**Background**

Schools, museum shops and parents want a first solar project that a child can build and then watch working. We need a self-assembly wooden robot: a waitress figure who holds out a tray and drives straight ahead in sunlight. The buyer is a child of eight or over, with an adult nearby. We are a small educational toy firm with saws, routers, lasers, printers and a packing room. Local suppliers offer castings, turning, presswork, plastics, rubber, wire goods, electrical parts and plating.

**Goals**

- Drive in full sun on 2 V and 0.26 W from solar cells alone, and stop in shade.
- Cross a smooth indoor floor at 0.1 m/s or more. Wheels running free must not exceed 0.8 m/s.
- Start over a 0.5 mm ridge, such as a tile joint.
- Stay upright on a 10° slope, facing up or down.
- Look like a waitress from the front. The tray is for show: rated payload is zero.

**Constraints**

- Volume: 20,000 kits a year.
- Built size: at most 130 mm long, 105 mm wide and 165 mm high.
- Built mass: at most 110 g.
- A child may lean on the shoulders with 50 N.
- Assembly by hand with a small screwdriver and scissors. No soldering or wet glue, and no push above 50 N.
- Dry indoor use. Toy safety to EN 71-1, with the drive kept away from fingers in normal play.
- Factory cost of the packed kit: at most €6.

**Design reasoning**

## What 0.26 W has to move

I plan for about 0.9 N of weight. The pieces add up to about 93 g, still to be weighed, against a first budget of 80 g.

A flat 300-size motor starts at 30 mA and gives about 0.65 mN m at 100 mA. Through 6:1 gearing at 85% efficiency, the axle gets 0.65 × 6 × 0.85 = 3.3 mN m. On a 20 mm wheel radius that is 0.17 N of push. Every drag and every gram at the front counts against it.

The other case is the child's 50 N on the shoulders, which the small axles must survive.

## Where the sun, the weight and the wheels go

| Choice | Taken | Alternative, and why it loses |
|---|---|---|
| Panel | On the tray, 5.5° from level | On the back of the skirt, it works only with the sun behind her |
| Tray reach | Panel partly over the skirt | Wholly ahead of the hem: 85 + 51 = 136 mm, over the 130 mm limit |
| Wheels | In arches in the skirt, 92 mm overall | Outside an 82 mm hem: 82 + 2 × 14 = 110 mm, over 105 mm |
| Front support | Hidden 20 mm roller | A skid carrying 0.40 N at friction 0.3 takes 0.12 N of the 0.17 N push |
| Motor | Low, directly over the rear axle | At the roller, it cuts the tyres' share from about 56% to 34%; winning that back takes about 46 g of ballast over the axle, or 139 g in all |
| Ratio | 6:1, 300 rpm free, 0.63 m/s | 3:1 gives 1.26 m/s and half the push |

The ridge sets the roller's size. At 0.40 N, a 20 mm roller needs 0.40 × tan 18.2° = 0.13 N to start over 0.5 mm. A 10 mm roller needs 0.19 N, which the drive lacks at its rated torque.

## A dress that locks itself together

Four plates lean in at 18.5° to make the skirt. Front and back slot over tabs on a chassis floor. Side plates press into notches at the corners. A shoulder deck joins front to back and takes the head and arms; the tray drops on to the forearms.

All wood is one 2.5 mm sheet. Slots are 0.1 mm narrower than their tabs. Plywood thickness varies by more than that between batches, so a fixed blanking die would give loose or unbuildable joints. A laser program can follow the measured sheet and needs no tool.

## Holding a fine gear mesh in plywood

A motor strapped to the floor would put several wood joints between pinion and gear. Instead, one upright motor plate carries both the motor's pilot hole and a bearing for the axle, 17.63 mm apart. At the gear, the axle can float 0.12 mm and the motor 0.05 mm. The gear's teeth are deep and thinned, to run from 0.25 mm closer to 0.25 mm wider, leaving 0.08 mm for cutting error.

The two axle supports have wider 2.3 mm holes, so they don't fight the motor plate's 2.2 mm hole. The steel runs directly in the wood. At 0.25 N per support, pressure is 0.25 / (2 × 2.5) = 0.05 MPa. Bushes or ball bearings would spend the cost target on a load this small.

The supports hang from the floor by shallow tabs and could fold sideways. A brace, halved into both from below, stops that.

The skirt is open below, which would leave the gear in reach of fingers. A moulded cover wraps it under the floor, with 1 mm of room round the teeth. Its rim presses into the gear's opening, up to shoulders, and notches let it pass the axle and the gear's hub. Ahead of it, one floor window of 30 × 22.5 mm would let a finger up to the pinion. Four windows, each 5 mm wide, keep it out for about 0.5 g more wood.

## Pressing on wheels without a hammer

A full interference fit on a 2 mm shaft is too hard for a child. Gear, pinion and hubs have a 2.05 mm bore with five crush ribs, each 0.2 mm wide. In the gear, 5 × 0.2 × 2.5 mm of rib at 70 MPa and friction 0.2 needs 35 N. Even 30 N of grip at 1 mm radius holds 30 N mm, against 4.6 N mm at the panel's 130 mA.

Each press has a stop. The pinion and hubs bottom on their shafts, and the gear's hub rests on a support as the axle goes in. Loose 12 mm spacers place the wheels and roller, with 0.8 mm side play on each axle.

## Materials and processes at 20,000 a year

| Pieces | Material | Process and what it asks |
|---|---|---|
| Floor, supports, brace, motor plate, skirt, deck, head, arms, tray | Plywood | Laser; flat outlines and square edges, so slots in leaning plates are taller than the sheet |
| Hubs | PP | Injection moulded; 1° draft, two slides for the tyre seat |
| Gear cover | PP | Injection moulded; 1° draft, mould parted at the shoulders |
| Spur gear, roller | Acetal | Injection moulded; central gates for roundness |
| Pinion | PA6 | Injection moulded, gated on its closed end |
| Tyres | Natural rubber | Compression moulded round a loose core |
| Rear axle | C45 steel | Hard-drawn wire, cut, chamfered and nickel plated |
| Front axle | C45 steel | Headed from drawn wire and nickel plated |
| Foam pads | Double-sided foam | Die cut |

Bought: motor, panel, two M2 × 5 screws, four nylon spacers, a cable tie, and two plugs and sockets.

## Leads a child can't cross

The panel has four cells in series, about 0.5 V each. It feeds the motor directly; there is no switch or battery. Motor and panel each arrive with one plug and one socket, so they join one way only. The 2.5 mm housings pass through 3.6 mm chest holes, mate in a bay in the tray and stick under the panel's foam pads. A cable tie holds the motor leads to the can, so a pull doesn't reach the terminals.

## Building order and repair

1. Press the supports into the floor, then the brace. Thread the front axle through spacer, roller and spacer.
2. Tie the motor's leads, screw on its plate, press on the pinion and drop the unit into the floor.
3. Fit the tyres. Press the rear axle into the right wheel, slip on a spacer and push the axle through the gear. Add the last spacer and press on the left wheel. Press the gear's cover up into the floor.
4. Add back plate and deck. Pass the leads through the chest and add the front plate.
5. Add sides, arms, tray, pads and panel; mate the plugs, then fit the head.

With the tray and arms off, a side plate pulls out to reach the drive, and the plugs part at the tray.

## Check against the brief

| Target | Verdict |
|---|---|
| 130 × 105 × 165 mm | Met: about 114 × 92 × 149 mm |
| 110 g | Met on the piece sum, about 93 g; to be weighed |
| 2 V, 0.26 W, solar only; stops in shade | Supply met by the panel's rating: 2 V × 0.13 A = 0.26 W. With no battery, shade stops her; driving in full sun is to be tested |
| 0.8 m/s free | Not shown. At 2 V it is π × 0.040 × 5 rev/s = 0.63 m/s, but a barely loaded panel can near 4 × 0.6 = 2.4 V, or 0.75 m/s. Measure it in full sun; above 0.8 m/s, the ratio must rise |
| 0.1 m/s on the floor | To be tested |
| 0.5 mm ridge | To be tested. Before drag, the roller takes 0.13 of 0.17 N and the tyres 2.2 of 3.3 mN m |
| 10° slope | Estimated to tip at 16°; to be tested |
| 50 N on shoulders | To be tested. Each tyre takes 14 N about 21 mm outside its support: 14 × 21 / 0.785 = 375 MPa, hence hard-drawn wire. With it all on one shoulder, 21 mm off centre, one tyre takes about 27 N and the axle about 720 MPa, so the wire must be ordered with a yield strength above that. Tyre squash and wood joints are unproven; beyond 2.7 mm of squash the gear's cover touches the ground |
| Zero payload | Met; a load would shade the panel |
| Looks like a waitress | To be tested with children; dress, buns and tray make the outline |
| Simple tools, no solder or wet glue | Met: a screwdriver for two screws, scissors for the tie; the rest presses, snaps or sticks, and the leads come soldered |
| Push below 50 N | To be tested. Moulded bores are estimated at 30 to 40 N; wood joints are unproven |
| 20,000 a year | Not shown. Moulds suit the repeated small parts; the laser hours for 20,000 sets of wood must be worked out against the machines we have |
| Dry indoor use | Met: bare wood is kept dry and the axles are nickel plated |
| EN 71-1 | To be tested, and so is keeping fingers off the drive. The cover closes the gear from below. The floor's windows are 5 mm wide; the ways past the floor are 31.9 − 25 = 6.9 mm beside each tyre and about 7.5 mm ahead of it, against a child's fingertip of about 9 mm. Two doubts stay: whether the cover's press withstands a child's pull, and whether a finger can reach down from the open sides of the waist, 83 − 41 = 42 mm above the pinion. If the press gives way, the cover needs catches, and if a finger reaches, the pinion needs a guard above it, before release |
| €6 | Not costed; one sheet thickness, wood bearings and standard spacers serve it, while the gear's cover adds a mould |

I accept three weak spots. About 0.36 N on the panel's front edge tips her, because the hidden roller sits well behind it. The gear's cover clears the ground by only 20 − 17.3 = 2.7 mm, so she is for smooth floors. Wear of bare wood on steel also needs a running test.

design.py (build123d, millimetres) builds the pieces and their assembly, and ends with product, the parts list, where each made piece names the folder of its shop programs. Its other words: bodies: what moves as one, the first standing still; joins: how the copies of a body hold; joints: a tree, each at 0 in the pose drawn; flexible: thin and springy; couples: gears, screws, belts and cables; rolls: how it runs on the floor; cables: drawn only; order: each copy with the way it comes from, and how far; show: about six seconds of the product at work; along: threaded on before the wire is fixed; in_place: wound, tied or threaded where it sits; yearly: how many are made in a year; spec: the ratings, loads, sizes and flows of such a product; drives: what moves each axis; tools: tool points with their payload.

FILE: design.py
"""Solar waitress robot: a slot-together plywood kit. She faces -y, and her left is +x."""

from math import acos, atan, cos, degrees, pi, radians, sin, sqrt, tan

from build123d import *


# Plywood and its joints
T = 2.5  # sheet: set to each batch as measured, so that the slots and the motor plate follow it
GRIP = 0.1  # a slot is this much smaller than its tab
TAB = 9  # tabs of deck, head, arms and supports
TAB_CHAMFER = 0.35
EASE = 0.1  # extra height of a slot that a tab crosses at a slant

# Skirt: four plates that lean in alike. Heights on a plate run up its outer face from the ground.
LEAN = 18.5
HALF_WIDTH = 43.3  # where the outer faces would meet the ground
HALF_DEPTH = 44.7
LOCK = 10  # interlock on each corner of the skirt
LOCK_AT = 61  # up the corner
NOTCH_DEPTH = 2.6
SIDE_INSET = 2.9  # a side plate's edges stand this far in from the corners
FLARE_FROM = 41
FLARE = [(34.6, 32.7), (37.2, 25), (38.4, 17)]
HEM = [(38.2, 11.5), (36.5, 9.9), (33, 10.1), (28, 8.9), (22, 7.4), (15, 8.3), (8, 10.3), (0.5, 11.7), (-5, 10.7), (-10, 8.8), (-15.5, 7.8), (-22, 9.2), (-29, 11.2), (-35, 12), (-37.9, 13.4)]
WAIST = 89
BODICE = [(18.2, 96.7), (20.1, 103), (19.3, 107.8), (17.9, 112), (16, 114)]
BACK_BODICE = [(18.2, 97.5), (20.3, 105), (19.5, 109.5), (18, 114), (16, 116)]
COLLAR_HALF, COLLAR_TOP = 12, 122.5
LEAD_HOLE, LEAD_HOLE_X, LEAD_HOLE_AT = 3.6, 10.7, 97.5
SIGHT_SLOT, SIGHT_SLOT_AT = (3, 8), 41.5  # in the back plate, in line with the mesh
SIDE_FOOT, SIDE_TOP = 7.8, 87.4
HEEL_Y, TOE_Y, TOE_R = -17, -36.5, 6
ARCH_CENTRE, ARCH_R, ARCH_SWEEP, ARCH_TIP_R = (12, 18.2), 28, 174, 2

# Chassis
FLOOR_Z = 24.3  # underside
FLOOR_HALF, FLOOR_HALF_AT_WHEELS, FLOOR_STEP_Y = 30.5, 25, -4.5
FLOOR_TAPER_Y = (-19, -12)  # the floor narrows again toward the front
FLOOR_TAB = 8
FLOOR_WINDOW, FLOOR_WINDOWS_AT = (5, 20, 2), [(x, -18.7) for x in (-12, -4, 4, 12)]  # they keep weight off the front, and are too narrow for a finger
FLOOR_TAB_X = FLOOR_HALF_AT_WHEELS - FLOOR_TAB / 2
FLOOR_TOP = FLOOR_Z + T
SUPPORT_X = 19  # middle of each axle support
SUPPORT_FACE = SUPPORT_X + T / 2
SUPPORT_NOSE_R, SUPPORT_TAIL = 4.5, 10  # ends of a support
SUPPORT_BELLY = [(4, 7.6), (23, 15)]
BRACE_Y, BRACE_Z, BRACE_EAR, BRACE_R = -7, 7, 4, 2  # halved into both supports from below, it keeps them upright
HALVING_Z = 13.5  # where the slots of brace and supports meet
AXLE_D, AXLE_HOLE, AXLE_CHAMFER = 2, 2.3, 0.3  # the axle runs dry in the wood, under less than 0.1 MPa
AXLE_Y = 12.3
SUPPORT_TABS_Y = (AXLE_Y, -19)
SIDE_PLAY = 0.8
SPACER_D, SPACER_BORE, SPACER_L, SPACER_EDGE = 4, 2.2, 12, 0.2  # loose M2 spacers place the wheels and the roller

# Bores of hubs, gear and pinion: a smooth 2 mm shaft slides in and crushes five fine ribs, with 30 to 40 N
BORE, LEAD_IN = 2.05, 0.3
CRUSH_RIBS, CRUSH_BORE, CRUSH_W = 5, 1.9, 0.2
CRUSH_L, HUB_CRUSH_L = 2.5, 4  # longer in the softer polypropylene

# Front roller: it carries the front, as far forward as the hem hides it, and turns on a headed pin
ROLLER_D, ROLLER_W, ROLLER_Y = 20, 3.5, -23
ROLLER_RIM, ROLLER_WEB, ROLLER_CROWN, ROLLER_BORE, ROLLER_HUB_D = 1.2, 1, 0.3, 2.2, 4.4
ROLLER_Z = ROLLER_D / 2
ROLLER_HUB_L = 2 * (SUPPORT_X - SPACER_L) - T - SIDE_PLAY
FRONT_AXLE_L, FRONT_AXLE_HEAD_D, FRONT_AXLE_HEAD_H = 42, 3.5, 1  # pressed through both supports up to its head

# Wheels: z runs outward from the tyre's inner face
TYRE_D, TYRE_W, TYRE_X = 40, 14, 31.9
BLOCKS, BLOCK_W, TREAD_DEPTH = 22, 2.9, 0.6
SHOULDER_R, SHOULDER_L = 17, 3.2  # the grooves fall to this radius between the outer blocks
RIB_W, RIB_L = 1.2, 2.6
INNER_TREAD = 0.2  # the inner half of the tread is nearly smooth
BEAD_R, TYRE_WALL = 15.4, 1
RIM_D = 25.2  # seat of the tyre's two beads
STRETCH = 0.6  # the beads are moulded this much under their seat
BARB, BARB_L, BARB_LAND = 0.4, 0.8, 0.2  # the inner bead snaps over it
KEYS, KEY_W, KEY_H, KEY_L = 2, 3, 0.8, 1.2  # they drive the outer bead
FLANGE_D, FLANGE_T = 27.8, 1.2
HUB_W = 13.4
STEP_R, STEP_DEPTH, WELL_R = 12.4, 1.2, 11.3
DISH_R, DISH_DEPTH, SPOKE_BACK = 4, 3.6, 6.5
FORKS, FORK_HALF, FORK_KNEE, FORK_ROOT, SPOKE_W = 5, 2.6, 7, 3.3, 1
NUT_D, NUT_DEPTH = 1.2, 0.6
CAP_D, CAP_H = 3.6, 0.4
BOSS_D = 5
DRAFT, ROOT_R = 1, 0.5  # of moulded walls and bosses
AXLE_Z = TYRE_D / 2
AXLE_L = 80
HUB_BORE_END = AXLE_L / 2 - TYRE_X  # the axle bottoms here, which sets the side play
SPACER_X = SUPPORT_FACE + SIDE_PLAY / 2
BOSS_Z = SPACER_X + SPACER_L - TYRE_X

# Gears, 6 : 1
MODULE, PRESSURE_ANGLE, SHIFT = 0.5, 20, 0.3
GEAR_ADDENDUM, GEAR_DEDENDUM, PINION_ADDENDUM, PINION_DEDENDUM = 1.3, 1.5, 1, 1.6  # in modules: deep teeth, for seats cut in wood
GEAR_THINNING, PINION_THINNING, TOOTH_ROOT_R = 0.13, 0.02, 0.15
UNDERCUT = 0.6  # below the base circle the pinion's flanks aim at this radius, and so clear the gear's tips
GEAR_TEETH, GEAR_W, GEAR_X = 60, 1.5, 11.2  # GEAR_X: its outer face
GEAR_WEB, GEAR_WEB_R = 1, (3, 12.5)  # hollowed from the inner face
GEAR_HUB_L = SUPPORT_X - (T + SIDE_PLAY) / 2 - GEAR_X + GEAR_W  # it stops on the left support as the axle goes in
PINION_TEETH, PINION_L, PINION_END = 10, 5, 0.8  # the motor's shaft bottoms on its closed end
MESH_EASE = 0.13  # the teeth run free, with a contact ratio over 1, from 0.25 closer to 0.25 wider
CENTRES = MODULE * (GEAR_TEETH + PINION_TEETH) / 2 + MESH_EASE
GEAR_ROOM = 1

# Gear cover: it keeps fingers from the gear under the floor. Its rim presses into the gear's opening, up to its shoulders.
COVER_WALL, COVER_SIDE_ROOM, COVER_SHOULDER = 0.8, 1.2, 1
COVER_R = MODULE * (GEAR_TEETH + 2) / 2 + GEAR_ROOM + COVER_WALL
COVER_W = GEAR_W + 2 * (COVER_SIDE_ROOM + COVER_WALL)
COVER_NOTCH = BOSS_D + 1

# Motor of the 300 size, with two M2 threads in its face
MOTOR_D, MOTOR_L, MOTOR_CAP = 24.4, 12.3, 2.5
MOTOR_SHAFT_L, MOTOR_BOSS_D, MOTOR_BOSS_H = 10.5, 6, 1.2
MOTOR_HOLE_R, MOTOR_HOLE_D, MOTOR_THREAD_L = 8.5, 1.6, 3
TERMINAL_R, TERMINAL_L, TERMINAL_W = 8, 2.5, 2.4
MOTOR_X = 1.5  # front of the can
MOTOR_Z = AXLE_Z + CENTRES
SCREW_D, SCREW_PITCH, SCREW_L, SCREW_HEAD_D, SCREW_HEAD_H = 2, 0.4, 5, 4, 1.6  # ISO 7045
TIE_W, TIE_T, TIE_HEAD, TIE_X = 2.5, 1, (3.6, 5, 4.7), -6  # it binds the leads to the can, so that no pull reaches the terminals

# Motor plate: the pilot for the motor's boss and a bearing for the axle lie in one cut, and so fix the mesh
PILOT_D, SCREW_HOLE = MOTOR_BOSS_D + 0.1, 2.2
MESH_HOLE = 2.2  # the axle floats 0.1 each way; the supports' wider holes may lie 0.25 out of line with it
MOTOR_TAB, MOTOR_LEDGE, MOTOR_PLATE_TOP, MOTOR_LEG_R = 24, 2.5, 6, 4
MOTOR_POCKET, MOTOR_POCKET_X = (11, 26, 2), -8.5  # room in the floor for the can and the tie

# Shoulders, head, arms and tray: y and z run from the middle of the shoulder tabs, on the deck's top
DECK_Y, DECK_Z, DECK_TILT = -0.6, 109, 5.5
DECK_HALF, DECK_FRONT, DECK_REAR, DECK_TAB_L = 21.3, -4.9, 6.1, 3.4
NECK_Y, NECK_HALF, NECK_H = 1.2, 6.9, 6.8
CHEEK = [(12.4, 8.6), (14.9, 12.9)]
CURLS = [((16.4, 13.2), (17.6, 14.3)), ((19.2, 15.8), (19.9, 18.2)), ((21.6, 21.5), (20.4, 24.6)), ((19.5, 26.9), (17.6, 28.4))]
BUN = [(19.7, 29.8), (20.7, 33.2), (19.3, 37.5), (16.2, 39.5), (13.6, 38), (12.9, 33.9)]
CROWN = 40
SHOULDER_D = 15.4
UPPER_ARM = [(-7.4, -2.9), (-15.4, -16.4), (-10.6, -22.2), (-2.3, -8.1)]
ELBOW, ELBOW_D = (-16.6, -21.8), 12.6
FOREARM_TOP, FOREARM_BOTTOM = -19.5, -25.7
WRIST_Y, FINGER_Y, FINGER_H = -53.3, -68, 3.4
PALM = [(-54.8, -26.7), (-58, -27), (-63, -25.6)]
TRAY_W, TRAY_L, TRAY_Y = 53.5, 40, -47.3
TRAY_BAY_W, TRAY_BAY_L, TRAY_BAY_R = 35, 31, 2  # open to the rear: a finger reaches the plugs in it from below
PAD_W, PAD_L, PAD_T, PAD_R, PAD_X = 12, 36, 1, 1, 20  # double-sided foam tape

# Solar panel: four cells under clear epoxy, drawn flush with its top
PANEL_W, PANEL_L, PANEL_Y = 53, 51, -47.6
PANEL_T, PANEL_BOARD, PANEL_EDGE = 2.6, 1.1, 3
CELLS, CELL_W, CELL_L, CELL_PITCH, CELL_T = 4, 11, 44, 11.6, 0.3
FINGERS, FINGER_W, FINGER_PITCH, BUSBAR_W = 6, 0.2, 1.75, 0.7
SOLDER_D, SOLDER_T, SOLDER_X, SOLDER_Y = 3, 0.1, 5, 23

# Single-way 2.54 mm crimp plugs and sockets, which pass through the chest holes
PLUG_W, PLUG_L, PLUG_R, PLUG_MOUTH_L = 2.5, 14, 0.2, 4
PIN_W, PIN_L, PIN_GRIP = 0.64, 6, 0.02
PLUG_X, PLUG_Y = (TRAY_BAY_W - PLUG_W) / 2 - EASE, 8  # each mated pair lies in the tray's bay, on the edge of a pad

# Leads: the panel's thin ones loop back to the chest; the motor's thick ones come out of it
LEAD_D, PANEL_LEAD_D = 1.6, 1
PANEL_LOOP = [(5.3, -18.6, 90.5), (8.6, -15.7, 91), (11.6, -18.6, 89.4), (10.6, -24, 88.4)]
PANEL_TURN_R = 3.2
LEAD_ARCH = [(17, -20.2, 89.8), (13.7, -16.8, 92)]
RED_WAY = [(10.5, -6, 92.3), (11, 1.5, 91.5), (11, 7.4, 87.8), (11, 11.5, 81.5), (9, 12, 72), (4, 10.5, 62)]
BLACK_WAY = [(-10.8, -6.5, 93.2), (-14.6, 0.5, 96), (-17.6, 6.8, 94.5), (-15.8, 10.6, 88.6), (-11.4, 12.4, 82.5), (-5, 14, 72), (1, 14, 62)]
OVER_CAN = [(1.5, 1.2, 18), (-1.5, 0.8, 13.5), (TIE_X, LEAD_D / 2, (MOTOR_D + LEAD_D) / 2), (-10.8, 2, 12.8), (-13, 7.6, 8), (-12.4, 8.9, 3)]  # x, then aside and up from the motor's axis

SIN, COS, TAN = sin(radians(LEAN)), cos(radians(LEAN)), tan(radians(LEAN))
CORNER = atan(SIN)  # slope of a corner of the skirt within either plate
UP, DOWN = (Align.CENTER, Align.CENTER, Align.MIN), (Align.CENTER, Align.CENTER, Align.MAX)

ON_FRONT = Pos(0, -HALF_DEPTH) * Rot(X=90 - LEAN) * Pos(0, 0, -T)
ON_BACK = Rot(Z=180) * ON_FRONT
ON_LEFT = Rot(Z=90) * Pos(0, -HALF_WIDTH) * Rot(X=90 - LEAN) * Pos(0, 0, -T)
ON_RIGHT = Rot(Z=-90) * Pos(0, -HALF_WIDTH) * Rot(X=90 - LEAN) * Rot(Y=180)
ON_DECK = Pos(0, DECK_Y, DECK_Z) * Rot(X=DECK_TILT)
ON_TRAY = ON_DECK * Pos(0, TRAY_Y, FOREARM_TOP)
ON_PANEL = ON_DECK * Pos(0, PANEL_Y, FOREARM_TOP + T + PAD_T)
ON_MOTOR = Pos(MOTOR_X, AXLE_Y, MOTOR_Z) * Rot(Y=90)
ACROSS = Plane.YZ.location * Pos(0, 0, -T / 2)  # a plate drawn in y and z


def at(place, *point):
    return tuple(round(v, 2) for v in (place * Pos(*point)).position)


def mirrored(points):
    return [(-x, y) for x, y in points]


def on_corner(half, along, inset=0):
    """A point of a skirt plate: so far up the corner, and so far in from it."""
    return half - along * sin(CORNER) - inset * cos(CORNER), along * cos(CORNER) - inset * sin(CORNER)


def on_edge(half, height, inset=0):
    return half - height * SIN - inset / cos(CORNER), height


def crossing(plate, board):
    """From and to which height a flat board, with its underside on z = 0 of its place, passes through a leaning plate."""
    local = Plane(plate.inverse() * board)
    normal = local.z_dir
    heights = [(normal.dot(local.origin) + side - normal.Z * face) / normal.Y for side in (0, T) for face in (0, T)]
    return min(heights), max(heights)


def chord(diameter, distance):
    return 2 * sqrt((diameter / 2) ** 2 - distance**2)


def tab(width, length, turn=0):
    """A strip whose ends are tabs, with their corners broken to find the slots."""
    x, y, c = width / 2, length / 2, TAB_CHAMFER
    half = [(x - c, -y), (x, c - y), (x, y - c), (x - c, y)]
    Polygon(*half, *mirrored(half[::-1]), rotation=turn, align=None)


def slots(places, width, low, high):
    with Locations([(x, (low + high) / 2) for x in places]):
        Rectangle(width - GRIP, high - low, mode=Mode.SUBTRACT)


def dress(plate, bodice):
    """Outline of the front and back plates, with the notches for the sides and the slots for the floor."""
    flare = [on_edge(HALF_WIDTH, FLARE_FROM), *FLARE]
    waist = on_edge(HALF_WIDTH, WAIST)
    low, high = LOCK_AT - (LOCK - GRIP) / 2, LOCK_AT + (LOCK - GRIP) / 2
    flank = [flare[0], *(on_corner(HALF_WIDTH, a, i) for a, i in ((low, 0), (low, NOTCH_DEPTH), (high, NOTCH_DEPTH), (high, 0))), waist]
    with BuildSketch() as outline:
        with BuildLine():
            Spline(*flare, *HEM, *mirrored(flare[::-1]))
            for side in (list, mirrored):
                Polyline(side(flank))
                Spline(side([waist, *bodice]))
            Line(bodice[-1], *mirrored(bodice[-1:]))
        make_face()
        low, high = crossing(plate, Pos(0, 0, FLOOR_Z))
        slots((-FLOOR_TAB_X, FLOOR_TAB_X), FLOOR_TAB, low, high + EASE)
    return outline.sketch


def make_front_plate():
    outline = dress(ON_FRONT, BODICE)
    seat, _ = crossing(ON_FRONT, ON_DECK * Pos(0, 0, -T))
    with BuildPart() as plate:
        with BuildSketch():
            add(outline)
            slots([0], TAB, seat, BODICE[-1][1] + 1)  # open notch for the deck
            with Locations((-LEAD_HOLE_X, LEAD_HOLE_AT), (LEAD_HOLE_X, LEAD_HOLE_AT)):
                Circle(LEAD_HOLE / 2, mode=Mode.SUBTRACT)
        extrude(amount=T)
    return plate.part


def make_back_plate():
    outline = dress(ON_BACK, BACK_BODICE)  # its hem and slots repeat the front's
    low, high = crossing(ON_BACK, ON_DECK * Pos(0, 0, -T))
    shoulder = BACK_BODICE[-1][1]
    with BuildPart() as plate:
        with BuildSketch():
            with BuildLine():
                ThreePointArc((-COLLAR_HALF, shoulder), (0, COLLAR_TOP), (COLLAR_HALF, shoulder))
                Line((COLLAR_HALF, shoulder), (-COLLAR_HALF, shoulder))
            make_face()
            add(outline)
            slots([0], TAB, low, high + EASE)
            with Locations((GEAR_W / 2 - GEAR_X, SIGHT_SLOT_AT)):
                Rectangle(*SIGHT_SLOT, mode=Mode.SUBTRACT)
        extrude(amount=T)
    return plate.part


def make_side_plate():
    """x runs to the rear."""
    foot, knee, top = (on_edge(HALF_DEPTH, height, SIDE_INSET) for height in (SIDE_FOOT, FLARE_FROM, SIDE_TOP))
    lock = on_corner(HALF_DEPTH, LOCK_AT, SIDE_INSET)
    with BuildPart() as plate:
        with BuildSketch() as outline:
            Polygon(foot, top, *mirrored([top, knee]), (TOE_Y, SIDE_FOOT), align=None)
            with BuildLine():
                arch = CenterArc(ARCH_CENTRE, ARCH_R, 0, ARCH_SWEEP)
                Polyline(arch @ 1, (HEEL_Y, SIDE_FOOT), (HEEL_Y, 0), (ARCH_CENTRE[0] + ARCH_R, 0), arch @ 0)
            make_face(mode=Mode.SUBTRACT)
            fillet(outline.vertices().sort_by(Axis.X)[-1], ARCH_TIP_R)
            fillet(outline.vertices().sort_by(Axis.X)[0], TOE_R)
            for side in (1, -1):
                with Locations((side * lock[0], lock[1])):
                    tab(LOCK, 2 * SIDE_INSET, 90 + side * degrees(CORNER))
        extrude(amount=T)
    return plate.part


def make_floor():
    end = HALF_DEPTH - T / COS - FLOOR_TOP * TAN  # its top edges stop the front and back plates
    tip = HALF_DEPTH - FLOOR_Z * TAN
    with BuildPart() as floor:
        with BuildSketch():
            Rectangle(2 * FLOOR_HALF_AT_WHEELS, 2 * end)
            wing = [(FLOOR_HALF_AT_WHEELS, FLOOR_TAPER_Y[0]), (FLOOR_HALF, FLOOR_TAPER_Y[1]), (FLOOR_HALF, FLOOR_STEP_Y)]
            Polygon(*wing, *mirrored(wing[::-1]), align=None)
            with GridLocations(2 * FLOOR_TAB_X, 0, 2, 1):
                tab(FLOOR_TAB, 2 * tip)
            with Locations([(x, y) for x in (-SUPPORT_X, SUPPORT_X) for y in SUPPORT_TABS_Y]):
                Rectangle(T - GRIP, TAB - GRIP, mode=Mode.SUBTRACT)
            with Locations(FLOOR_WINDOWS_AT):
                RectangleRounded(*FLOOR_WINDOW, mode=Mode.SUBTRACT)
            with Locations((GEAR_X - GEAR_W / 2, AXLE_Y)):
                Rectangle(COVER_W - GRIP, 2 * COVER_R - GRIP, mode=Mode.SUBTRACT)  # for the gear and the rim of its cover
            with Locations((MOTOR_X + T / 2, AXLE_Y)):
                Rectangle(T - GRIP, MOTOR_TAB - GRIP, mode=Mode.SUBTRACT)  # for the motor plate
                Rectangle(MOTOR_L, chord(MOTOR_D, MOTOR_Z - FLOOR_TOP) + 2 * GEAR_ROOM, align=(Align.MAX, Align.CENTER), mode=Mode.SUBTRACT)
            with Locations((MOTOR_POCKET_X, AXLE_Y)):
                RectangleRounded(*MOTOR_POCKET, mode=Mode.SUBTRACT)
        extrude(amount=T)
    return floor.part


def make_axle_support():
    """x runs to the rear, y up from the ground."""
    roller, nose, tail = (ROLLER_Y, ROLLER_Z), ROLLER_Y - SUPPORT_NOSE_R, AXLE_Y + SUPPORT_TAIL
    with BuildPart() as support:
        with BuildSketch() as outline:
            with BuildLine():
                Polyline(SUPPORT_BELLY[-1], (tail, FLOOR_Z), (nose, FLOOR_Z), (nose, ROLLER_Z))
                lobe = CenterArc(roller, SUPPORT_NOSE_R, 180, 85)
                ThreePointArc(lobe @ 1, *SUPPORT_BELLY)
            make_face()
            with Locations((BRACE_Y, 0)):
                Rectangle(T - GRIP, 2 * HALVING_Z, mode=Mode.SUBTRACT)  # for the brace
            chamfer(outline.vertices().sort_by_distance((BRACE_Y, 0))[:2], TAB_CHAMFER)
            with Locations([(y, FLOOR_Z) for y in SUPPORT_TABS_Y]):
                tab(TAB, 2 * T)
            with Locations((AXLE_Y, AXLE_Z)):
                Circle(AXLE_HOLE / 2, mode=Mode.SUBTRACT)
            with Locations(roller):
                Rectangle(AXLE_D - GRIP, AXLE_D - GRIP, mode=Mode.SUBTRACT)  # square, so that a thumb presses the pin in
        extrude(amount=T)
    return support.part


def make_brace():
    """y runs up from the ground. Its two forks take the supports and stop under the floor."""
    half = SUPPORT_FACE + BRACE_EAR
    with BuildPart() as brace:
        with BuildSketch() as outline:
            Polygon((-half, BRACE_Z), (half, BRACE_Z), (half, FLOOR_Z), (-half, FLOOR_Z), align=None)
            fillet(outline.vertices().group_by(Axis.Y)[0], BRACE_R)
            with Locations((0, FLOOR_Z)):
                RectangleRounded(2 * (SUPPORT_FACE - T - BRACE_EAR), 2 * (FLOOR_Z - HALVING_Z), BRACE_R, mode=Mode.SUBTRACT)
            slots((-SUPPORT_X, SUPPORT_X), T, HALVING_Z, FLOOR_Z)
            chamfer(outline.vertices().group_by(Axis.Y)[-1], TAB_CHAMFER)
        extrude(amount=T)
    return brace.part


def make_motor_plate():
    """x runs to the rear from the axle, y up from the ground. Its leg goes down through the floor, as far as its ledges."""
    half, ledge = MOTOR_TAB / 2, MOTOR_TAB / 2 + MOTOR_LEDGE
    with BuildPart() as plate:
        with BuildSketch():
            with BuildLine():
                foot = CenterArc((0, AXLE_Z), MOTOR_LEG_R, -90, 45)
                flank = Polyline(foot @ 1, (half, FLOOR_Z + TAB_CHAMFER), (half, FLOOR_TOP), (ledge, FLOOR_TOP), (ledge, FLOOR_TOP + T), (half, FLOOR_TOP + 2 * T), (half, MOTOR_Z))
                crown = TangentArc(flank @ 1, (half - MOTOR_PLATE_TOP, MOTOR_Z + MOTOR_PLATE_TOP), tangent=(0, 1))
                Line(crown @ 1, (0, MOTOR_Z + MOTOR_PLATE_TOP))
                mirror(about=Plane.YZ)
            make_face()
            with Locations((0, AXLE_Z)):
                Circle(MESH_HOLE / 2, mode=Mode.SUBTRACT)
            with Locations((0, MOTOR_Z)):
                Circle(PILOT_D / 2, mode=Mode.SUBTRACT)
                with PolarLocations(MOTOR_HOLE_R, 2):
                    Circle(SCREW_HOLE / 2, mode=Mode.SUBTRACT)
        extrude(amount=T)
    return plate.part


def make_deck():
    with BuildPart() as deck:
        with BuildSketch():
            with Locations((0, (DECK_FRONT + DECK_REAR) / 2)):
                Rectangle(2 * DECK_HALF, DECK_REAR - DECK_FRONT)
                tab(TAB, DECK_REAR - DECK_FRONT + 2 * DECK_TAB_L)  # for the front and back plates
            tab(TAB, 2 * (DECK_HALF + T), 90)  # for the arms
            with Locations((0, NECK_Y)):
                Rectangle(TAB - GRIP, T - GRIP, mode=Mode.SUBTRACT)
        extrude(amount=T)
    return deck.part


def make_head():
    with BuildPart() as head:
        with BuildSketch():
            with BuildLine():
                Polyline((0, 0), (NECK_HALF, 0), (NECK_HALF, NECK_H))
                start = (NECK_HALF, NECK_H)
                for middle, end in [CHEEK, *CURLS]:
                    ThreePointArc(start, middle, end)
                    start = end
                Spline(start, *BUN)
                TangentArc((0, CROWN), BUN[-1], tangent=(1, 0))
                mirror(about=Plane.YZ)
            make_face()
            tab(TAB, 2 * T)
        extrude(amount=T)
    return head.part


def make_arm():
    """x runs to the rear, y up from the deck's top."""
    finger, heel = (FINGER_Y, FOREARM_TOP - FINGER_H), TRAY_Y + TRAY_L / 2 + EASE  # the tray ends at a step before the elbow
    with BuildPart() as arm:
        with BuildSketch():
            with BuildLine():
                Polyline(finger, (FINGER_Y, FOREARM_TOP), (heel, FOREARM_TOP), (heel, FOREARM_TOP + T), (ELBOW[0], FOREARM_TOP + T),
                         (ELBOW[0], FOREARM_BOTTOM), (WRIST_Y, FOREARM_BOTTOM))
                Spline((WRIST_Y, FOREARM_BOTTOM), *PALM, finger)
            make_face()
            with Locations(ELBOW):
                Circle(ELBOW_D / 2)
            Polygon(*UPPER_ARM, align=None)
            with Locations((TRAY_Y, FOREARM_TOP)):
                tab(TAB, 2 * T)  # for the tray
            with Locations((0, -T / 2)):
                Circle(SHOULDER_D / 2)
                Rectangle(TAB - GRIP, T - GRIP, mode=Mode.SUBTRACT)
        extrude(amount=T)
    return arm.part


def make_tray():
    with BuildPart() as tray:
        with BuildSketch():
            Rectangle(TRAY_W, TRAY_L)
            with Locations((0, TRAY_L / 2)):
                RectangleRounded(TRAY_BAY_W, 2 * TRAY_BAY_L, TRAY_BAY_R, mode=Mode.SUBTRACT)
            with GridLocations(2 * DECK_HALF + T, 0, 2, 1):
                Rectangle(T - GRIP, TAB - GRIP, mode=Mode.SUBTRACT)
        extrude(amount=T)
    return tray.part


def make_foam_pad():
    with BuildPart() as pad:
        with BuildSketch():
            RectangleRounded(PAD_W, PAD_L, PAD_R)
        extrude(amount=PAD_T)
    return pad.part


def turned(*profile, mode=Mode.ADD):
    """Revolves a profile of (radius, z) points."""
    with BuildSketch(Plane.XZ, mode=Mode.PRIVATE) as section:
        Polygon(*profile, align=None)
    revolve(Plane.XZ * section.sketch_local, Axis.Z, mode=mode)


def shaft_bore(mouth, end, ribs=CRUSH_L):
    """Bore for a 2 mm shaft, with a lead-in at its mouth and the crush ribs at its far end."""
    r = BORE / 2
    turned((0, mouth), (r + LEAD_IN, mouth), (r, mouth + LEAD_IN), (r, end), (0, end), mode=Mode.SUBTRACT)
    with Locations((0, 0, end - ribs)):
        with PolarLocations(r, CRUSH_RIBS):
            Box(2 * (BORE - CRUSH_BORE), CRUSH_W, ribs, align=UP)
        Cylinder(CRUSH_BORE / 2, ribs, align=UP, mode=Mode.SUBTRACT)


def slant(length):
    return length * tan(radians(DRAFT))


def keys(mode):
    with Locations((0, 0, HUB_W - FLANGE_T - KEY_L)):
        with PolarLocations(RIM_D / 2, KEYS, 90):
            Box(2 * KEY_H, KEY_W, KEY_L + EASE, align=UP, mode=mode)


def make_hub():
    rim, flange, step, dish = RIM_D / 2, HUB_W - FLANGE_T, HUB_W - STEP_DEPTH, HUB_W - DISH_DEPTH
    well = WELL_R - slant(step - SPOKE_BACK)
    with BuildPart() as hub:
        with BuildSketch(Plane.XY.offset(SPOKE_BACK)):
            with BuildLine():
                reach = sqrt((WELL_R + 0.4) ** 2 - FORK_HALF**2)
                Polyline((reach, FORK_HALF), (FORK_KNEE, FORK_HALF), (FORK_ROOT, 0), (FORK_KNEE, -FORK_HALF), (reach, -FORK_HALF))
                offset(amount=SPOKE_W / 2 + slant(step - SPOKE_BACK), kind=Kind.INTERSECTION)
            make_face()
        fork = extrude(amount=step - SPOKE_BACK, taper=DRAFT, mode=Mode.PRIVATE)
        with PolarLocations(0, FORKS):
            add(fork)
        turned((0, SPOKE_BACK), (DISH_R + slant(dish), SPOKE_BACK), (DISH_R, dish), (0, dish))  # centre
        turned((0, dish), (DISH_R, dish), (FORK_KNEE + 1, step - 0.7), (WELL_R, step), (WELL_R, HUB_W), (0, HUB_W), mode=Mode.SUBTRACT)
        turned((well + slant(SPOKE_BACK + BARB_L), -BARB_L), (rim - LEAD_IN, -BARB_L), (rim + BARB, -BARB_LAND), (rim + BARB, -EASE / 2), (rim, 0), (rim, flange),
               (FLANGE_D / 2, flange + EASE), (FLANGE_D / 2, HUB_W - LEAD_IN), (FLANGE_D / 2 - LEAD_IN, HUB_W), (STEP_R, HUB_W), (STEP_R - LEAD_IN, step), (WELL_R, step), (well, SPOKE_BACK))  # rim
        keys(Mode.ADD)
        turned((0, BOSS_Z), (BOSS_D / 2 - slant(SPOKE_BACK), BOSS_Z), (BOSS_D / 2, SPOKE_BACK), (0, SPOKE_BACK))  # axle boss
        turned((0, dish), (CAP_D / 2, dish), (CAP_D / 2 - LEAD_IN, dish + CAP_H), (0, dish + CAP_H))
        with Locations((0, 0, dish - NUT_DEPTH)):
            with PolarLocations(FORK_ROOT - 0.3, FORKS):
                Cylinder(NUT_D / 2, NUT_DEPTH, align=UP, mode=Mode.SUBTRACT)
        shaft_bore(BOSS_Z, HUB_BORE_END, HUB_CRUSH_L)
    return hub.part


def tyre_room():
    """Profile of the hollow between the tyre's beads."""
    inside, flange = TYRE_D / 2 - TREAD_DEPTH - TYRE_WALL, HUB_W - FLANGE_T
    return [(0, TYRE_WALL), (inside - 0.6, TYRE_WALL), (inside, TYRE_WALL + 0.6), (inside, TYRE_W - SHOULDER_L - 0.5), (BEAD_R + 0.5, flange), (BEAD_R - 0.8, flange - TYRE_WALL), (0, flange - TYRE_WALL)]


def make_tyre():
    crown, tread, middle = TYRE_D / 2, TYRE_D / 2 - TREAD_DEPTH, TYRE_W / 2
    seat, flange, lip = (RIM_D - STRETCH) / 2, HUB_W - FLANGE_T, FLANGE_D / 2 + EASE
    with BuildPart() as tyre:
        for z, height, count, width, turn in ((middle, middle, BLOCKS, BLOCK_W, 0), (0, middle, BLOCKS, BLOCK_W, 180 / BLOCKS), (middle - RIB_L / 2, RIB_L, 2 * BLOCKS, RIB_W, 0)):
            with BuildSketch(Plane.XY.offset(z)):  # outer blocks, staggered inner blocks, and the ribs between
                with PolarLocations(crown - 1.5, count, turn):
                    Rectangle(4, width)
            extrude(amount=height)
        turned((0, 0.6), (tread - 0.4, 0.6), (tread + INNER_TREAD / 2, 1.2), (tread + INNER_TREAD, middle - RIB_L / 2), (crown, middle - RIB_L / 2), (crown, TYRE_W - 1.5), (crown - 0.5, TYRE_W - 0.7),
               (BEAD_R + 1, TYRE_W - 0.4), (0, TYRE_W - 0.4), mode=Mode.INTERSECT)
        turned((seat, 0), (tread - 0.6, 0), (tread, 1), (tread, TYRE_W - SHOULDER_L), (SHOULDER_R, TYRE_W - 1.2), (BEAD_R + 1, TYRE_W - 0.3), (BEAD_R, TYRE_W),
               (lip + 0.6, TYRE_W - 0.2), (lip, HUB_W - LEAD_IN), (lip, flange), (seat, flange))  # carcass
        turned(*tyre_room(), mode=Mode.SUBTRACT)
        keys(Mode.SUBTRACT)
    return tyre.part


def spur(teeth, shift, addendum, dedendum, thinning, undercut=0):
    """Involute wheel with a tooth on +x."""
    pitch, angle = MODULE * teeth / 2, radians(PRESSURE_ANGLE)
    base, root, tip = pitch * cos(angle), pitch + MODULE * (shift - dedendum), pitch + MODULE * (shift + addendum)
    thick = MODULE * (pi / 2 + 2 * shift * tan(angle)) - thinning

    def flank(r, side):
        roll = acos(min(base / r, 1))
        half = thick / (2 * pitch) + tan(angle) - angle - tan(roll) + roll
        return r * cos(half), side * r * sin(half)

    start = max(base, root)
    with BuildSketch() as tooth:
        with BuildLine():
            for side in (1, -1):
                ThreePointArc(*(flank(r, side) for r in (start, (start + tip) / 2, tip)))
            ThreePointArc(flank(tip, 1), (tip, 0), flank(tip, -1))
            Polyline(flank(start, 1), (undercut, 0), flank(start, -1))
        make_face()
    with BuildSketch() as wheel:
        Circle(root)
        with PolarLocations(0, teeth):
            add(tooth.sketch)
        fillet([v for v in wheel.vertices() if Vector(v).length < root + 0.001], TOOTH_ROOT_R)
    return wheel.sketch


def make_spur_gear():
    teeth = spur(GEAR_TEETH, -SHIFT, GEAR_ADDENDUM, GEAR_DEDENDUM, GEAR_THINNING)
    with BuildPart() as gear:
        extrude(teeth, GEAR_W)
        turned((0, GEAR_W), (BOSS_D / 2, GEAR_W), (BOSS_D / 2 - slant(GEAR_HUB_L), GEAR_HUB_L), (0, GEAR_HUB_L))
        fillet([e for e in gear.edges().filter_by(GeomType.CIRCLE).filter_by_position(Axis.Z, GEAR_W, GEAR_W) if e.is_closed], ROOT_R)
        hub, rim = GEAR_WEB_R
        turned((hub, 0), (rim, 0), (rim - ROOT_R, GEAR_W - GEAR_WEB), (hub + ROOT_R, GEAR_W - GEAR_WEB), mode=Mode.SUBTRACT)
        shaft_bore(0, GEAR_HUB_L)
    return gear.part


def trough(radius, half, top):
    """Solid with a round foot, drafted to leave a mould upward; z runs up from the axle, and half its width is given at its top."""
    foot, lip = half - slant(top + radius + 1), half + slant(1)
    with BuildPart() as block:
        with BuildSketch(Plane.YZ):
            with BuildLine():
                ThreePointArc((-radius, 0), (0, -radius), (radius, 0))
                Polyline((radius, 0), (radius + slant(top), top), (-radius - slant(top), top), (-radius, 0))
            make_face()
        extrude(amount=2 * half, both=True)
        with BuildSketch(Plane.XZ):
            Polygon((-foot, -radius - 1), (foot, -radius - 1), (lip, top + 1), (-lip, top + 1), align=None)
        extrude(amount=2 * radius, both=True, mode=Mode.INTERSECT)
    return block.part


def make_gear_cover():
    """z runs up from the axle."""
    under, top = FLOOR_Z - AXLE_Z, FLOOR_TOP - AXLE_Z
    shell = trough(COVER_R, COVER_W / 2, under)
    room = trough(COVER_R - COVER_WALL, COVER_W / 2 - COVER_WALL, top + 1)
    with BuildPart() as cover:
        add(shell)
        with Locations((0, 0, under)):
            Box(COVER_W + 2 * COVER_SHOULDER, 2 * (COVER_R - 1), COVER_SHOULDER, align=DOWN)
        with BuildSketch(Plane.XY.offset(under)):
            Rectangle(COVER_W, 2 * COVER_R)
        extrude(amount=T, taper=DRAFT)  # rim
        add(room, mode=Mode.SUBTRACT)
        with Locations((0, 0, -COVER_NOTCH / 2)):
            Box(4 * COVER_W, COVER_NOTCH, COVER_R, align=UP, mode=Mode.SUBTRACT)  # passes the axle and the gear's hub
    return cover.part


def make_pinion():
    teeth = spur(PINION_TEETH, SHIFT, PINION_ADDENDUM, PINION_DEDENDUM, PINION_THINNING, UNDERCUT)
    with BuildPart() as pinion:
        extrude(teeth, PINION_L)
        shaft_bore(0, PINION_L - PINION_END)  # each rib lies under a tooth
    return pinion.part


def make_roller():
    r, side, web, hub, end, bore = ROLLER_D / 2, ROLLER_W / 2, ROLLER_WEB / 2, ROLLER_HUB_D / 2, ROLLER_HUB_L / 2, ROLLER_BORE / 2
    with BuildPart() as roller:
        with BuildSketch(Plane.XZ) as section:
            with BuildLine():
                tread = TangentArc((r, 0), (r - ROLLER_CROWN, side), tangent=(0, 1))
                Polyline(tread @ 1, (r - ROLLER_RIM, side), (r - ROLLER_RIM - EASE, web), (hub, web), (hub - slant(end), end), (0, end), (0, 0))
                mirror(about=Plane.XZ)
            make_face()
            fillet([v for v in section.vertices() if abs(abs(v.Y) - web) < 0.001], ROOT_R)
        revolve(axis=Axis.Z)
        turned((0, -end), (bore + slant(end) + LEAD_IN, -end), (bore + slant(end), LEAD_IN - end), (bore, end), (0, end), mode=Mode.SUBTRACT)  # drafted bore
    return roller.part


def make_rear_axle():
    with BuildPart() as rod:
        Cylinder(AXLE_D / 2, AXLE_L)
        chamfer(rod.edges().filter_by(GeomType.CIRCLE), AXLE_CHAMFER)
    return rod.part


def make_front_axle():
    """Its head bears on z = 0."""
    with BuildPart() as pin:
        Cylinder(FRONT_AXLE_HEAD_D / 2, FRONT_AXLE_HEAD_H, align=UP)
        fillet(pin.edges().group_by(Axis.Z)[-1], AXLE_CHAMFER)
        Cylinder(AXLE_D / 2, FRONT_AXLE_L, align=DOWN)
        chamfer(pin.edges().group_by(Axis.Z)[0], AXLE_CHAMFER)
    return pin.part


def make_spacer():
    with BuildPart() as spacer:
        Cylinder(SPACER_D / 2, SPACER_L, align=UP)
        chamfer(spacer.edges().filter_by(GeomType.CIRCLE), SPACER_EDGE)
        Cylinder(SPACER_BORE / 2, SPACER_L, align=UP, mode=Mode.SUBTRACT)
    return spacer.part


def make_motor_screw():
    with BuildPart() as screw:
        Cylinder(SCREW_HEAD_D / 2, SCREW_HEAD_H, align=UP)
        fillet(screw.edges().group_by(Axis.Z)[-1], 0.9)
        Cylinder(SCREW_D / 2, SCREW_L, align=DOWN)
        chamfer(screw.edges().group_by(Axis.Z)[0], 0.25)
        with Locations((0, 0, SCREW_HEAD_H)):
            with PolarLocations(0, 2, angular_range=180):
                Box(2.1, 0.5, 1, align=DOWN, mode=Mode.SUBTRACT)  # cross recess
    return screw.part


def make_motor():
    """The can's front lies on z = 0, and the shaft points to +z."""
    with BuildPart() as motor:
        Cylinder(MOTOR_D / 2, MOTOR_L - MOTOR_CAP, align=DOWN)
        fillet(motor.faces().sort_by(Axis.Z)[-1].edges(), 0.9)
        Cylinder(MOTOR_D / 2 - 0.5, MOTOR_L, align=DOWN)  # end cap
        Cylinder(MOTOR_BOSS_D / 2, MOTOR_BOSS_H, align=UP)  # front bush
        with Locations((0, 0, -MOTOR_L)):
            Cylinder(MOTOR_BOSS_D / 2, MOTOR_BOSS_H, align=DOWN)  # rear bush
            with GridLocations(0, 2 * TERMINAL_R, 1, 2):
                Box(TERMINAL_W, 0.4, TERMINAL_L, align=DOWN)
        with PolarLocations(MOTOR_HOLE_R, 6, 90):
            Cylinder(MOTOR_HOLE_D / 2, 2, align=DOWN, mode=Mode.SUBTRACT)
        with PolarLocations(MOTOR_HOLE_R, 2, 90):
            Cylinder(SCREW_D / 2, MOTOR_THREAD_L + 1, align=DOWN, mode=Mode.SUBTRACT)
        with Locations((0, 0, MOTOR_CAP - MOTOR_L)):
            Cylinder(AXLE_D / 2 + 0.02, 2 * MOTOR_L, align=UP, mode=Mode.SUBTRACT)
    return motor.part


def make_motor_shaft():
    inside = MOTOR_L - MOTOR_CAP - EASE
    with BuildPart() as shaft:
        with Locations((0, 0, -inside)):
            Cylinder(AXLE_D / 2, inside + MOTOR_SHAFT_L, align=UP)
        chamfer(shaft.edges().group_by(Axis.Z)[-1], 0.2)
    return shaft.part


def make_cable_tie():
    """Drawn closed round the can and the two leads on its top, with its tail cut off; y is up, from the motor's axis."""
    r, corner = MOTOR_D / 2, Vector(LEAD_D, MOTOR_D / 2 + LEAD_D)
    lifted = degrees(acos(r / corner.length) + atan(corner.X / corner.Y))
    with BuildPart() as tie:
        with BuildSketch():
            with BuildLine():
                wrap = CenterArc((0, 0), r, 90 + lifted, 360 - 2 * lifted)
                Polyline(wrap @ 1, corner, (-corner.X, corner.Y), wrap @ 0)
            bundle = make_face()
            offset(amount=TIE_T)
            add(bundle, mode=Mode.SUBTRACT)
        extrude(amount=TIE_W / 2, both=True)
        with Locations((-r - TIE_HEAD[0] / 2, 0)):
            Box(*TIE_HEAD)
    return tie.part


def plug_housing():
    """Its mating face lies on z = 0, and the lead comes in from +z."""
    with BuildPart() as housing:
        with BuildSketch():
            RectangleRounded(PLUG_W, PLUG_W, PLUG_R)
        extrude(amount=PLUG_L)
        with Locations((0, 0, PLUG_L)):
            Cylinder((LEAD_D + EASE) / 2, PLUG_MOUTH_L, align=DOWN, mode=Mode.SUBTRACT)
    return housing.part


def make_plug():
    housing = plug_housing()
    with BuildPart() as plug:
        add(housing)
        Box(PIN_W, PIN_W, PIN_L, align=DOWN)
        chamfer(plug.edges().group_by(Axis.Z)[0], PIN_W / 4)
    return plug.part


def make_socket():
    housing = plug_housing()
    with BuildPart() as socket:
        add(housing)
        Box(PIN_W - PIN_GRIP, PIN_W - PIN_GRIP, PIN_L + 1, align=UP, mode=Mode.SUBTRACT)
        Cone(PIN_W / 2 + LEAD_IN, PIN_W / 4, LEAD_IN, align=UP, mode=Mode.SUBTRACT)
    return socket.part


def cell_places():
    return GridLocations(CELL_PITCH, 0, CELLS, 1)


def finger_lines():
    with BuildSketch(Plane.XY.offset(PANEL_T)) as fingers:
        with cell_places():
            with GridLocations(FINGER_PITCH, 0, FINGERS, 1):
                Rectangle(FINGER_W, CELL_L - 2 * BUSBAR_W)
            with Locations((0, (CELL_L - BUSBAR_W) / 2)):
                Rectangle(CELL_W, BUSBAR_W)
    return fingers.sketch


def solder_pads(mode):
    with Locations((-SOLDER_X, SOLDER_Y), (SOLDER_X, SOLDER_Y)):
        Cylinder(SOLDER_D / 2, SOLDER_T, align=UP, mode=mode)


def make_solar_panel():
    with BuildPart() as panel:
        Box(PANEL_W, PANEL_L, PANEL_T, align=UP)
        for plane, half in ((Plane.XZ, PANEL_W / 2), (Plane.YZ, PANEL_L / 2)):  # the epoxy runs out toward each edge
            with BuildSketch(plane):
                with BuildLine():
                    Polyline((0, 0), (half, 0), (half, PANEL_BOARD))
                    TangentArc((half - PANEL_EDGE, PANEL_T), (half, PANEL_BOARD), tangent=(1, 0))
                    Line((half - PANEL_EDGE, PANEL_T), (0, PANEL_T))
                    mirror(about=Plane.YZ)
                make_face()
            extrude(amount=PANEL_W, both=True, mode=Mode.INTERSECT)
        with BuildSketch(Plane.XY.offset(PANEL_T)):
            with cell_places():
                Rectangle(CELL_W, CELL_L)
        extrude(amount=-CELL_T, mode=Mode.SUBTRACT)
        solder_pads(Mode.SUBTRACT)
    return panel.part


def make_solar_cells():
    fingers = finger_lines()
    with BuildPart() as cells:
        with BuildSketch(Plane.XY.offset(PANEL_T)):
            with cell_places():
                Rectangle(CELL_W, CELL_L)
        extrude(amount=-CELL_T)
        extrude(fingers, -CELL_T / 2, mode=Mode.SUBTRACT)
    return cells.part


def make_panel_conductors():
    fingers = finger_lines()
    with BuildPart() as conductors:
        extrude(fingers, -CELL_T / 2)
        solder_pads(Mode.ADD)
    return conductors.part


def on_axle(x, side=1, y=AXLE_Y, z=AXLE_Z):
    """On an axle, x from the middle, with the piece's z pointing outward on that side."""
    return Pos(side * x, y, z) * Rot(Y=90 * side)


def on_front_axle(x, side=1):
    return on_axle(x, side, ROLLER_Y, ROLLER_Z)


def in_bay(side, end):
    """Half of the mated pair on that side: the panel's in front (end -1), the motor's behind (end 1)."""
    return ON_TRAY * Pos(side * PLUG_X, PLUG_Y, T - PLUG_W / 2) * Rot(X=-90 * end)

if __name__ == "__main__":
    side_plate, support, arm, pad = make_side_plate(), make_axle_support(), make_arm(), make_foam_pad()
    hub, tyre, spacer, screw, plug, socket = make_hub(), make_tyre(), make_spacer(), make_motor_screw(), make_plug(), make_socket()
    assembly = Compound(children=[
        Pos(0, 0, FLOOR_Z) * make_floor(),  # Floor-1
        *[Pos(s * SUPPORT_X, 0) * ACROSS * support for s in (1, -1)],  # Axle support
        Pos(0, BRACE_Y + T / 2) * Rot(X=90) * make_brace(),  # Brace-1
        Pos(MOTOR_X + T / 2, AXLE_Y) * ACROSS * make_motor_plate(),  # Motor plate-1
        ON_FRONT * make_front_plate(),  # Front plate-1
        ON_BACK * make_back_plate(),  # Back plate-1
        *[place * side_plate for place in (ON_LEFT, ON_RIGHT)],  # Side plate
        ON_DECK * Pos(0, 0, -T) * make_deck(),  # Deck-1
        ON_DECK * Pos(0, NECK_Y + T / 2) * Rot(X=90) * make_head(),  # Head-1
        *[ON_DECK * Pos(s * (DECK_HALF + T / 2), 0) * ACROSS * arm for s in (1, -1)],  # Arm
        ON_TRAY * make_tray(),  # Tray-1
        *[ON_TRAY * Pos(s * PAD_X, 0, T) * pad for s in (1, -1)],  # Foam pad
        ON_PANEL * make_solar_panel(),  # Solar panel-1
        ON_PANEL * make_solar_cells(),  # Solar cells-1
        ON_PANEL * make_panel_conductors(),  # Panel conductors-1
        *[in_bay(s, s) * plug for s in (1, -1)],  # Plug
        *[in_bay(s, -s) * socket for s in (1, -1)],  # Socket
        ON_MOTOR * make_motor(),  # Motor-1
        ON_MOTOR * make_motor_shaft(),  # Motor shaft-1
        *[ON_MOTOR * Pos(0, s * MOTOR_HOLE_R, T) * screw for s in (1, -1)],  # Motor screw
        ON_MOTOR * Pos(0, 0, MOTOR_SHAFT_L + PINION_END - PINION_L) * make_pinion(),  # Pinion-1
        Pos(TIE_X, AXLE_Y, MOTOR_Z) * Plane.YZ.location * make_cable_tie(),  # Cable tie-1
        on_axle(0) * make_rear_axle(),  # Rear axle-1
        on_axle(GEAR_X - GEAR_W) * Rot(Z=180 / GEAR_TEETH) * make_spur_gear(),  # Spur gear-1
        Pos(GEAR_X - GEAR_W / 2, AXLE_Y, AXLE_Z) * make_gear_cover(),  # Gear cover-1
        *[on_axle(TYRE_X, s) * hub for s in (1, -1)],  # Hub
        *[on_axle(TYRE_X, s) * tyre for s in (1, -1)],  # Tyre
        on_front_axle(SUPPORT_FACE) * make_front_axle(),  # Front axle-1
        on_front_axle(0, -1) * make_roller(),  # Roller-1
        *[place(x, s) * spacer for place, x in ((on_axle, SPACER_X), (on_front_axle, SUPPORT_FACE - T - SPACER_L)) for s in (1, -1)],  # Spacer
    ])


def cable(d, colour, points):
    ways = [(Vector(b) - Vector(a)).normalized() for a, b in zip([points[0], *points], [*points[1:], points[-1]])]
    return {"d": d, "finish": f"{colour} plastic", "through": [["frame", point, [round(v, 2) for v in heading]] for point, heading in zip(points, ways)]}


def on_side(side, points):
    return [(side * x, y, z) for x, y, z in points]


def into_plug(side, end):
    return [at(in_bay(side, end), 0, 0, z) for z in (PLUG_L, PLUG_L - PLUG_MOUTH_L)]


def panel_lead(side, colour):
    """From its pad under the panel, in a loop to the chest, forward through the tray's bay and round into its plug or socket."""
    turn = [at(in_bay(side, -1), -side * PANEL_TURN_R * across, 0, PLUG_L + PANEL_TURN_R * ahead) for across, ahead in ((2, -2), (2, 0), (1, 1))]
    return cable(PANEL_LEAD_D, colour, [at(ON_PANEL, side * SOLDER_X, SOLDER_Y, -PANEL_LEAD_D / 2), *on_side(side, PANEL_LOOP), *turn, *into_plug(side, -1)])


def motor_lead(side, colour, way):
    """From its plug or socket through the chest, round behind the arm, down to the can and under the tie to its terminal."""
    over_can = [(x, AXLE_Y - side * aside, MOTOR_Z + up) for x, aside, up in OVER_CAN]
    terminal = at(ON_MOTOR, 0, -side * (TERMINAL_R + LEAD_D / 2), -MOTOR_L - TERMINAL_L / 2)
    return cable(LEAD_D, colour, [*into_plug(side, 1)[::-1], *on_side(side, LEAD_ARCH), at(ON_FRONT, side * LEAD_HOLE_X, LEAD_HOLE_AT, T / 2), *way, *over_can, terminal])


def plywood(folder):
    return {"folder": folder, "material": "plywood", "finish": "maple"}


def put(*copies, way, travel):
    return {"put": list(copies), "from": [round(v, 4) for v in way], "travel": travel}


MOTOR = "solar DC motor 300, 2 V, 1800 rpm, starts at 30 mA, shaft 2 x 10.5"
PANEL = "small solar panel 2 V 0.26 W 130 mA, 53 x 51 x 2.6, epoxy"
RATIO = GEAR_TEETH / PINION_TEETH
MOTOR_RPM, MOTOR_TORQUE, MOTOR_PEAK, EFFICIENCY = 1800, 0.00065, 0.0009, 0.85  # N m at 100 mA, and at the panel's 130 mA
DECK_UP, DECK_FORWARD = (0, -sin(radians(DECK_TILT)), cos(radians(DECK_TILT))), (0, -cos(radians(DECK_TILT)), -sin(radians(DECK_TILT)))
DECK_DOWN, DECK_REARWARD = ([-v for v in way] for way in (DECK_UP, DECK_FORWARD))
LEFT, RIGHT, ABOVE, BELOW, AHEAD, BEHIND = (1, 0, 0), (-1, 0, 0), (0, 0, 1), (0, 0, -1), (0, -1, 0), (0, 1, 0)

product = {
    "name": "Solar plywood waitress robot",
    "yearly": 20000,
    "pieces": {
        "Floor": plywood("floor"),
        "Axle support": plywood("axle_support"),
        "Brace": plywood("brace"),
        "Motor plate": plywood("motor_plate"),
        "Front plate": plywood("front_plate"),
        "Back plate": plywood("back_plate"),
        "Side plate": plywood("side_plate"),
        "Deck": plywood("deck"),
        "Head": plywood("head"),
        "Arm": plywood("arm"),
        "Tray": plywood("tray"),
        "Foam pad": {"folder": "foam_pad", "material": "foam", "finish": "white plastic"},
        "Hub": {"folder": "hub", "material": "PP", "finish": "#d8201c plastic"},
        "Tyre": {"folder": "tyre", "material": "rubber NR", "finish": "black rubber"},
        "Spur gear": {"folder": "spur_gear", "material": "acetal (POM)", "finish": "#f5741e plastic"},
        "Gear cover": {"folder": "gear_cover", "material": "PP", "finish": "white plastic"},
        "Pinion": {"folder": "pinion", "material": "PA6", "finish": "white plastic"},
        "Roller": {"folder": "roller", "material": "acetal (POM)", "finish": "white plastic"},
        "Rear axle": {"folder": "rear_axle", "material": "steel C45", "finish": "nickel"},
        "Front axle": {"folder": "front_axle", "material": "steel C45", "finish": "nickel"},
        "Motor": {"bought": MOTOR, "material": "steel", "finish": "zinc steel", "grams": 19.5,
                  "threads": [{"male": False, "d": SCREW_D, "pitch": SCREW_PITCH, "from": [0, y, 0], "to": [0, y, -MOTOR_THREAD_L]} for y in (-MOTOR_HOLE_R, MOTOR_HOLE_R)]},
        "Motor shaft": {"bought": MOTOR, "material": "steel", "finish": "steel", "grams": 0.5},
        "Motor screw": {"bought": f"ISO7045 M{SCREW_D}x{SCREW_L}", "finish": "zinc steel"},
        "Spacer": {"bought": "round spacer M2 x 12, bore 2.2, outside 4, nylon", "material": "PA6", "finish": "white plastic", "grams": 0.12},
        "Cable tie": {"bought": "cable tie 2.5 x 160, nylon, 80 N", "material": "nylon", "finish": "black plastic", "grams": 0.45, "flexible": True},
        "Plug": {"bought": "crimp plug, 1 way, 2.54 mm, male pin 0.64, 3 A", "material": "tinned brass in plastic", "finish": "black plastic", "grams": 0.15},
        "Socket": {"bought": "crimp socket, 1 way, 2.54 mm, female, 3 A", "material": "tinned brass in plastic", "finish": "black plastic", "grams": 0.15},
        "Solar panel": {"bought": PANEL, "material": "fibreglass and epoxy", "finish": "black plastic", "grams": 8.5},
        "Solar cells": {"bought": PANEL, "material": "silicon", "finish": "#123c62 plastic", "grams": 1.2},
        "Panel conductors": {"bought": PANEL, "material": "tinned copper", "finish": "tinned", "grams": 0.3},
    },
    "bodies": {
        "frame": ["Floor-1"],
        "rear wheels": ["Rear axle-1", "Spur gear-1", "Hub-1", "Hub-2", "Tyre-1", "Tyre-2", "Spacer-1", "Spacer-2"],
        "front roller": ["Roller-1"],
        "rotor": ["Motor shaft-1", "Pinion-1"],
    },
    "joins": [
        *([c, "Floor-1", "press"] for c in ("Axle support-1", "Axle support-2", "Motor plate-1", "Front plate-1", "Back plate-1", "Gear cover-1")),
        *([a, b, "press"] for a in ("Brace-1", "Front axle-1") for b in ("Axle support-1", "Axle support-2")),
        *([a, b, "press"] for a in ("Side plate-1", "Side plate-2") for b in ("Front plate-1", "Back plate-1")),
        *([c, "Deck-1", "press"] for c in ("Back plate-1", "Head-1", "Arm-1", "Arm-2")),  # its front tab is also tight in the open notch of the chest
        *([c, "Tray-1", "press"] for c in ("Arm-1", "Arm-2")),
        *([a, b, "glue"] for a in ("Foam pad-1", "Foam pad-2") for b in ("Tray-1", "Solar panel-1")),  # by the tape's own adhesive
        ["Solar cells-1", "Solar panel-1", "glue"],  # potted in the epoxy by the panel's maker
        *([f"Plug-{n}", f"Socket-{n}", "press"] for n in (1, 2)),
        *([f"{c}-{n}", f"Foam pad-{n}", "glue"] for c in ("Plug", "Socket") for n in (1, 2)),  # on the tape's sticky underside
        ["Cable tie-1", "Motor-1", "tie"],
        *([c, "Rear axle-1", "press"] for c in ("Spur gear-1", "Hub-1", "Hub-2")),  # the ribs hold 30 N mm, and the drive gives 5
        *([f"Tyre-{n}", f"Hub-{n}", "snap"] for n in (1, 2)),
        ["Pinion-1", "Motor shaft-1", "press"],
    ],
    "joints": [
        {"name": "axle", "type": "hinge", "on": "frame", "moves": "rear wheels", "at": [0, AXLE_Y, AXLE_Z], "axis": LEFT},
        {"name": "motor", "type": "hinge", "on": "frame", "moves": "rotor", "at": [MOTOR_X, AXLE_Y, MOTOR_Z], "axis": LEFT},
        {"name": "roller", "type": "hinge", "on": "frame", "moves": "front roller", "at": [0, ROLLER_Y, ROLLER_Z], "axis": LEFT},
    ],
    "couples": [{"follows": "motor", "drive": "axle", "ratio": -RATIO, "between": ["Pinion-1", "Spur gear-1"]}],
    "drives": [{"joint": "axle", "by": ["Motor-1", "Motor shaft-1"], "rated": round(MOTOR_TORQUE * RATIO * EFFICIENCY, 4),
                "peak": round(MOTOR_PEAK * RATIO * EFFICIENCY, 4), "speed": round(6 * MOTOR_RPM / RATIO), "brake": False}],  # the speed is without load
    "rolls": {"along": AHEAD, "wheels": [["axle", "Tyre-1"], ["axle", "Tyre-2"], ["roller", "Roller-1"]], "driven_by": "axle"},
    "tools": [{"on": "Tray-1", "at": at(ON_PANEL, 0, 0, PANEL_T), "payload_kg": 0}],  # a load would shade the panel
    # One rail: the panel, 2 V and 130 mA in full sun, feeds the motor directly; it can give no more when the motor stalls.
    # Red: plus pad, Socket-1, Plug-1, the motor's front terminal. Black: its rear terminal, Socket-2, Plug-2, minus pad.
    # Panel (0.08 mm2) and motor (0.2 mm2) come with their leads soldered and crimped; each has one plug and one socket, so they join one way only.
    # There is no switch, driver, brake or sensor: shade stops the robot.
    "cables": [panel_lead(1, "red"), motor_lead(1, "red", RED_WAY), panel_lead(-1, "black"), motor_lead(-1, "black", BLACK_WAY)],
    "order": [
        {"put": ["Floor-1"]},
        put("Axle support-1", way=BELOW, travel=8),
        put("Axle support-2", way=BELOW, travel=8),
        put("Brace-1", way=BELOW, travel=22),
        # Spacer, roller and spacer are held up in turn as the pin goes through.
        put("Spacer-3", way=BELOW, travel=10),
        put("Roller-1", way=BELOW, travel=18),
        put("Spacer-4", way=BELOW, travel=10),
        put("Front axle-1", way=LEFT, travel=45),
        {"group": "motor", "steps": [{"put": ["Motor-1", "Motor shaft-1"]}, {"put": ["Cable tie-1"], "in_place": "tied"}, put("Motor plate-1", way=LEFT, travel=12),
                                     put("Motor screw-1", "Motor screw-2", way=LEFT, travel=8), put("Pinion-1", way=LEFT, travel=8)]},
        put("@motor", way=ABOVE, travel=20),
        # The axle goes through the gear, whose hub rests on the left support, until the right spacer meets the right support.
        put("Spur gear-1", way=BELOW, travel=32),
        {"group": "right wheel", "steps": [{"put": ["Hub-2"]}, put("Tyre-2", way=LEFT, travel=18), put("Rear axle-1", way=LEFT, travel=12), put("Spacer-2", way=LEFT, travel=76)]},
        put("@right wheel", way=RIGHT, travel=75),
        put("Spacer-1", way=LEFT, travel=22),
        {"group": "left wheel", "steps": [{"put": ["Hub-1"]}, put("Tyre-1", way=RIGHT, travel=18)]},
        put("@left wheel", way=LEFT, travel=15),
        put("Gear cover-1", way=BELOW, travel=25),
        put("Back plate-1", way=BEHIND, travel=15),
        put("Deck-1", way=DECK_FORWARD, travel=12),
        put("Front plate-1", way=AHEAD, travel=15),  # the motor's leads go through its holes first
        put("Side plate-1", way=(COS, 0, SIN), travel=15),
        put("Side plate-2", way=(-COS, 0, SIN), travel=15),
        put("Arm-1", way=LEFT, travel=10),
        put("Arm-2", way=RIGHT, travel=10),
        put("Tray-1", way=DECK_UP, travel=10),
        put("Foam pad-1", "Foam pad-2", way=DECK_UP, travel=10),
        put("Solar panel-1", "Solar cells-1", "Panel conductors-1", way=DECK_UP, travel=10),
        *(step for n in (1, 2) for step in (
            {"group": f"pair {n}", "steps": [{"put": [f"Socket-{n}"]}, put(f"Plug-{n}", way=DECK_REARWARD if n == 1 else DECK_FORWARD, travel=8)]},
            put(f"@pair {n}", way=DECK_DOWN, travel=12))),
        put("Head-1", way=DECK_UP, travel=10),
    ],
    "show": [{"move": {"axle": 180}, "seconds": 1.5}, {"move": {"axle": 720}, "seconds": 3, "steady": True}, {"move": {"axle": 900}, "seconds": 1.5}],
    "spec": {
        "grams": 93, "volts": 2, "watts": 0.26,
        "loads": [{"on": "Deck-1", "newtons": 50, "way": [0, 0, -1], "at": at(ON_DECK, 0, DECK_FRONT / 2, 0)}],  # a child leans on her shoulders
    },
}
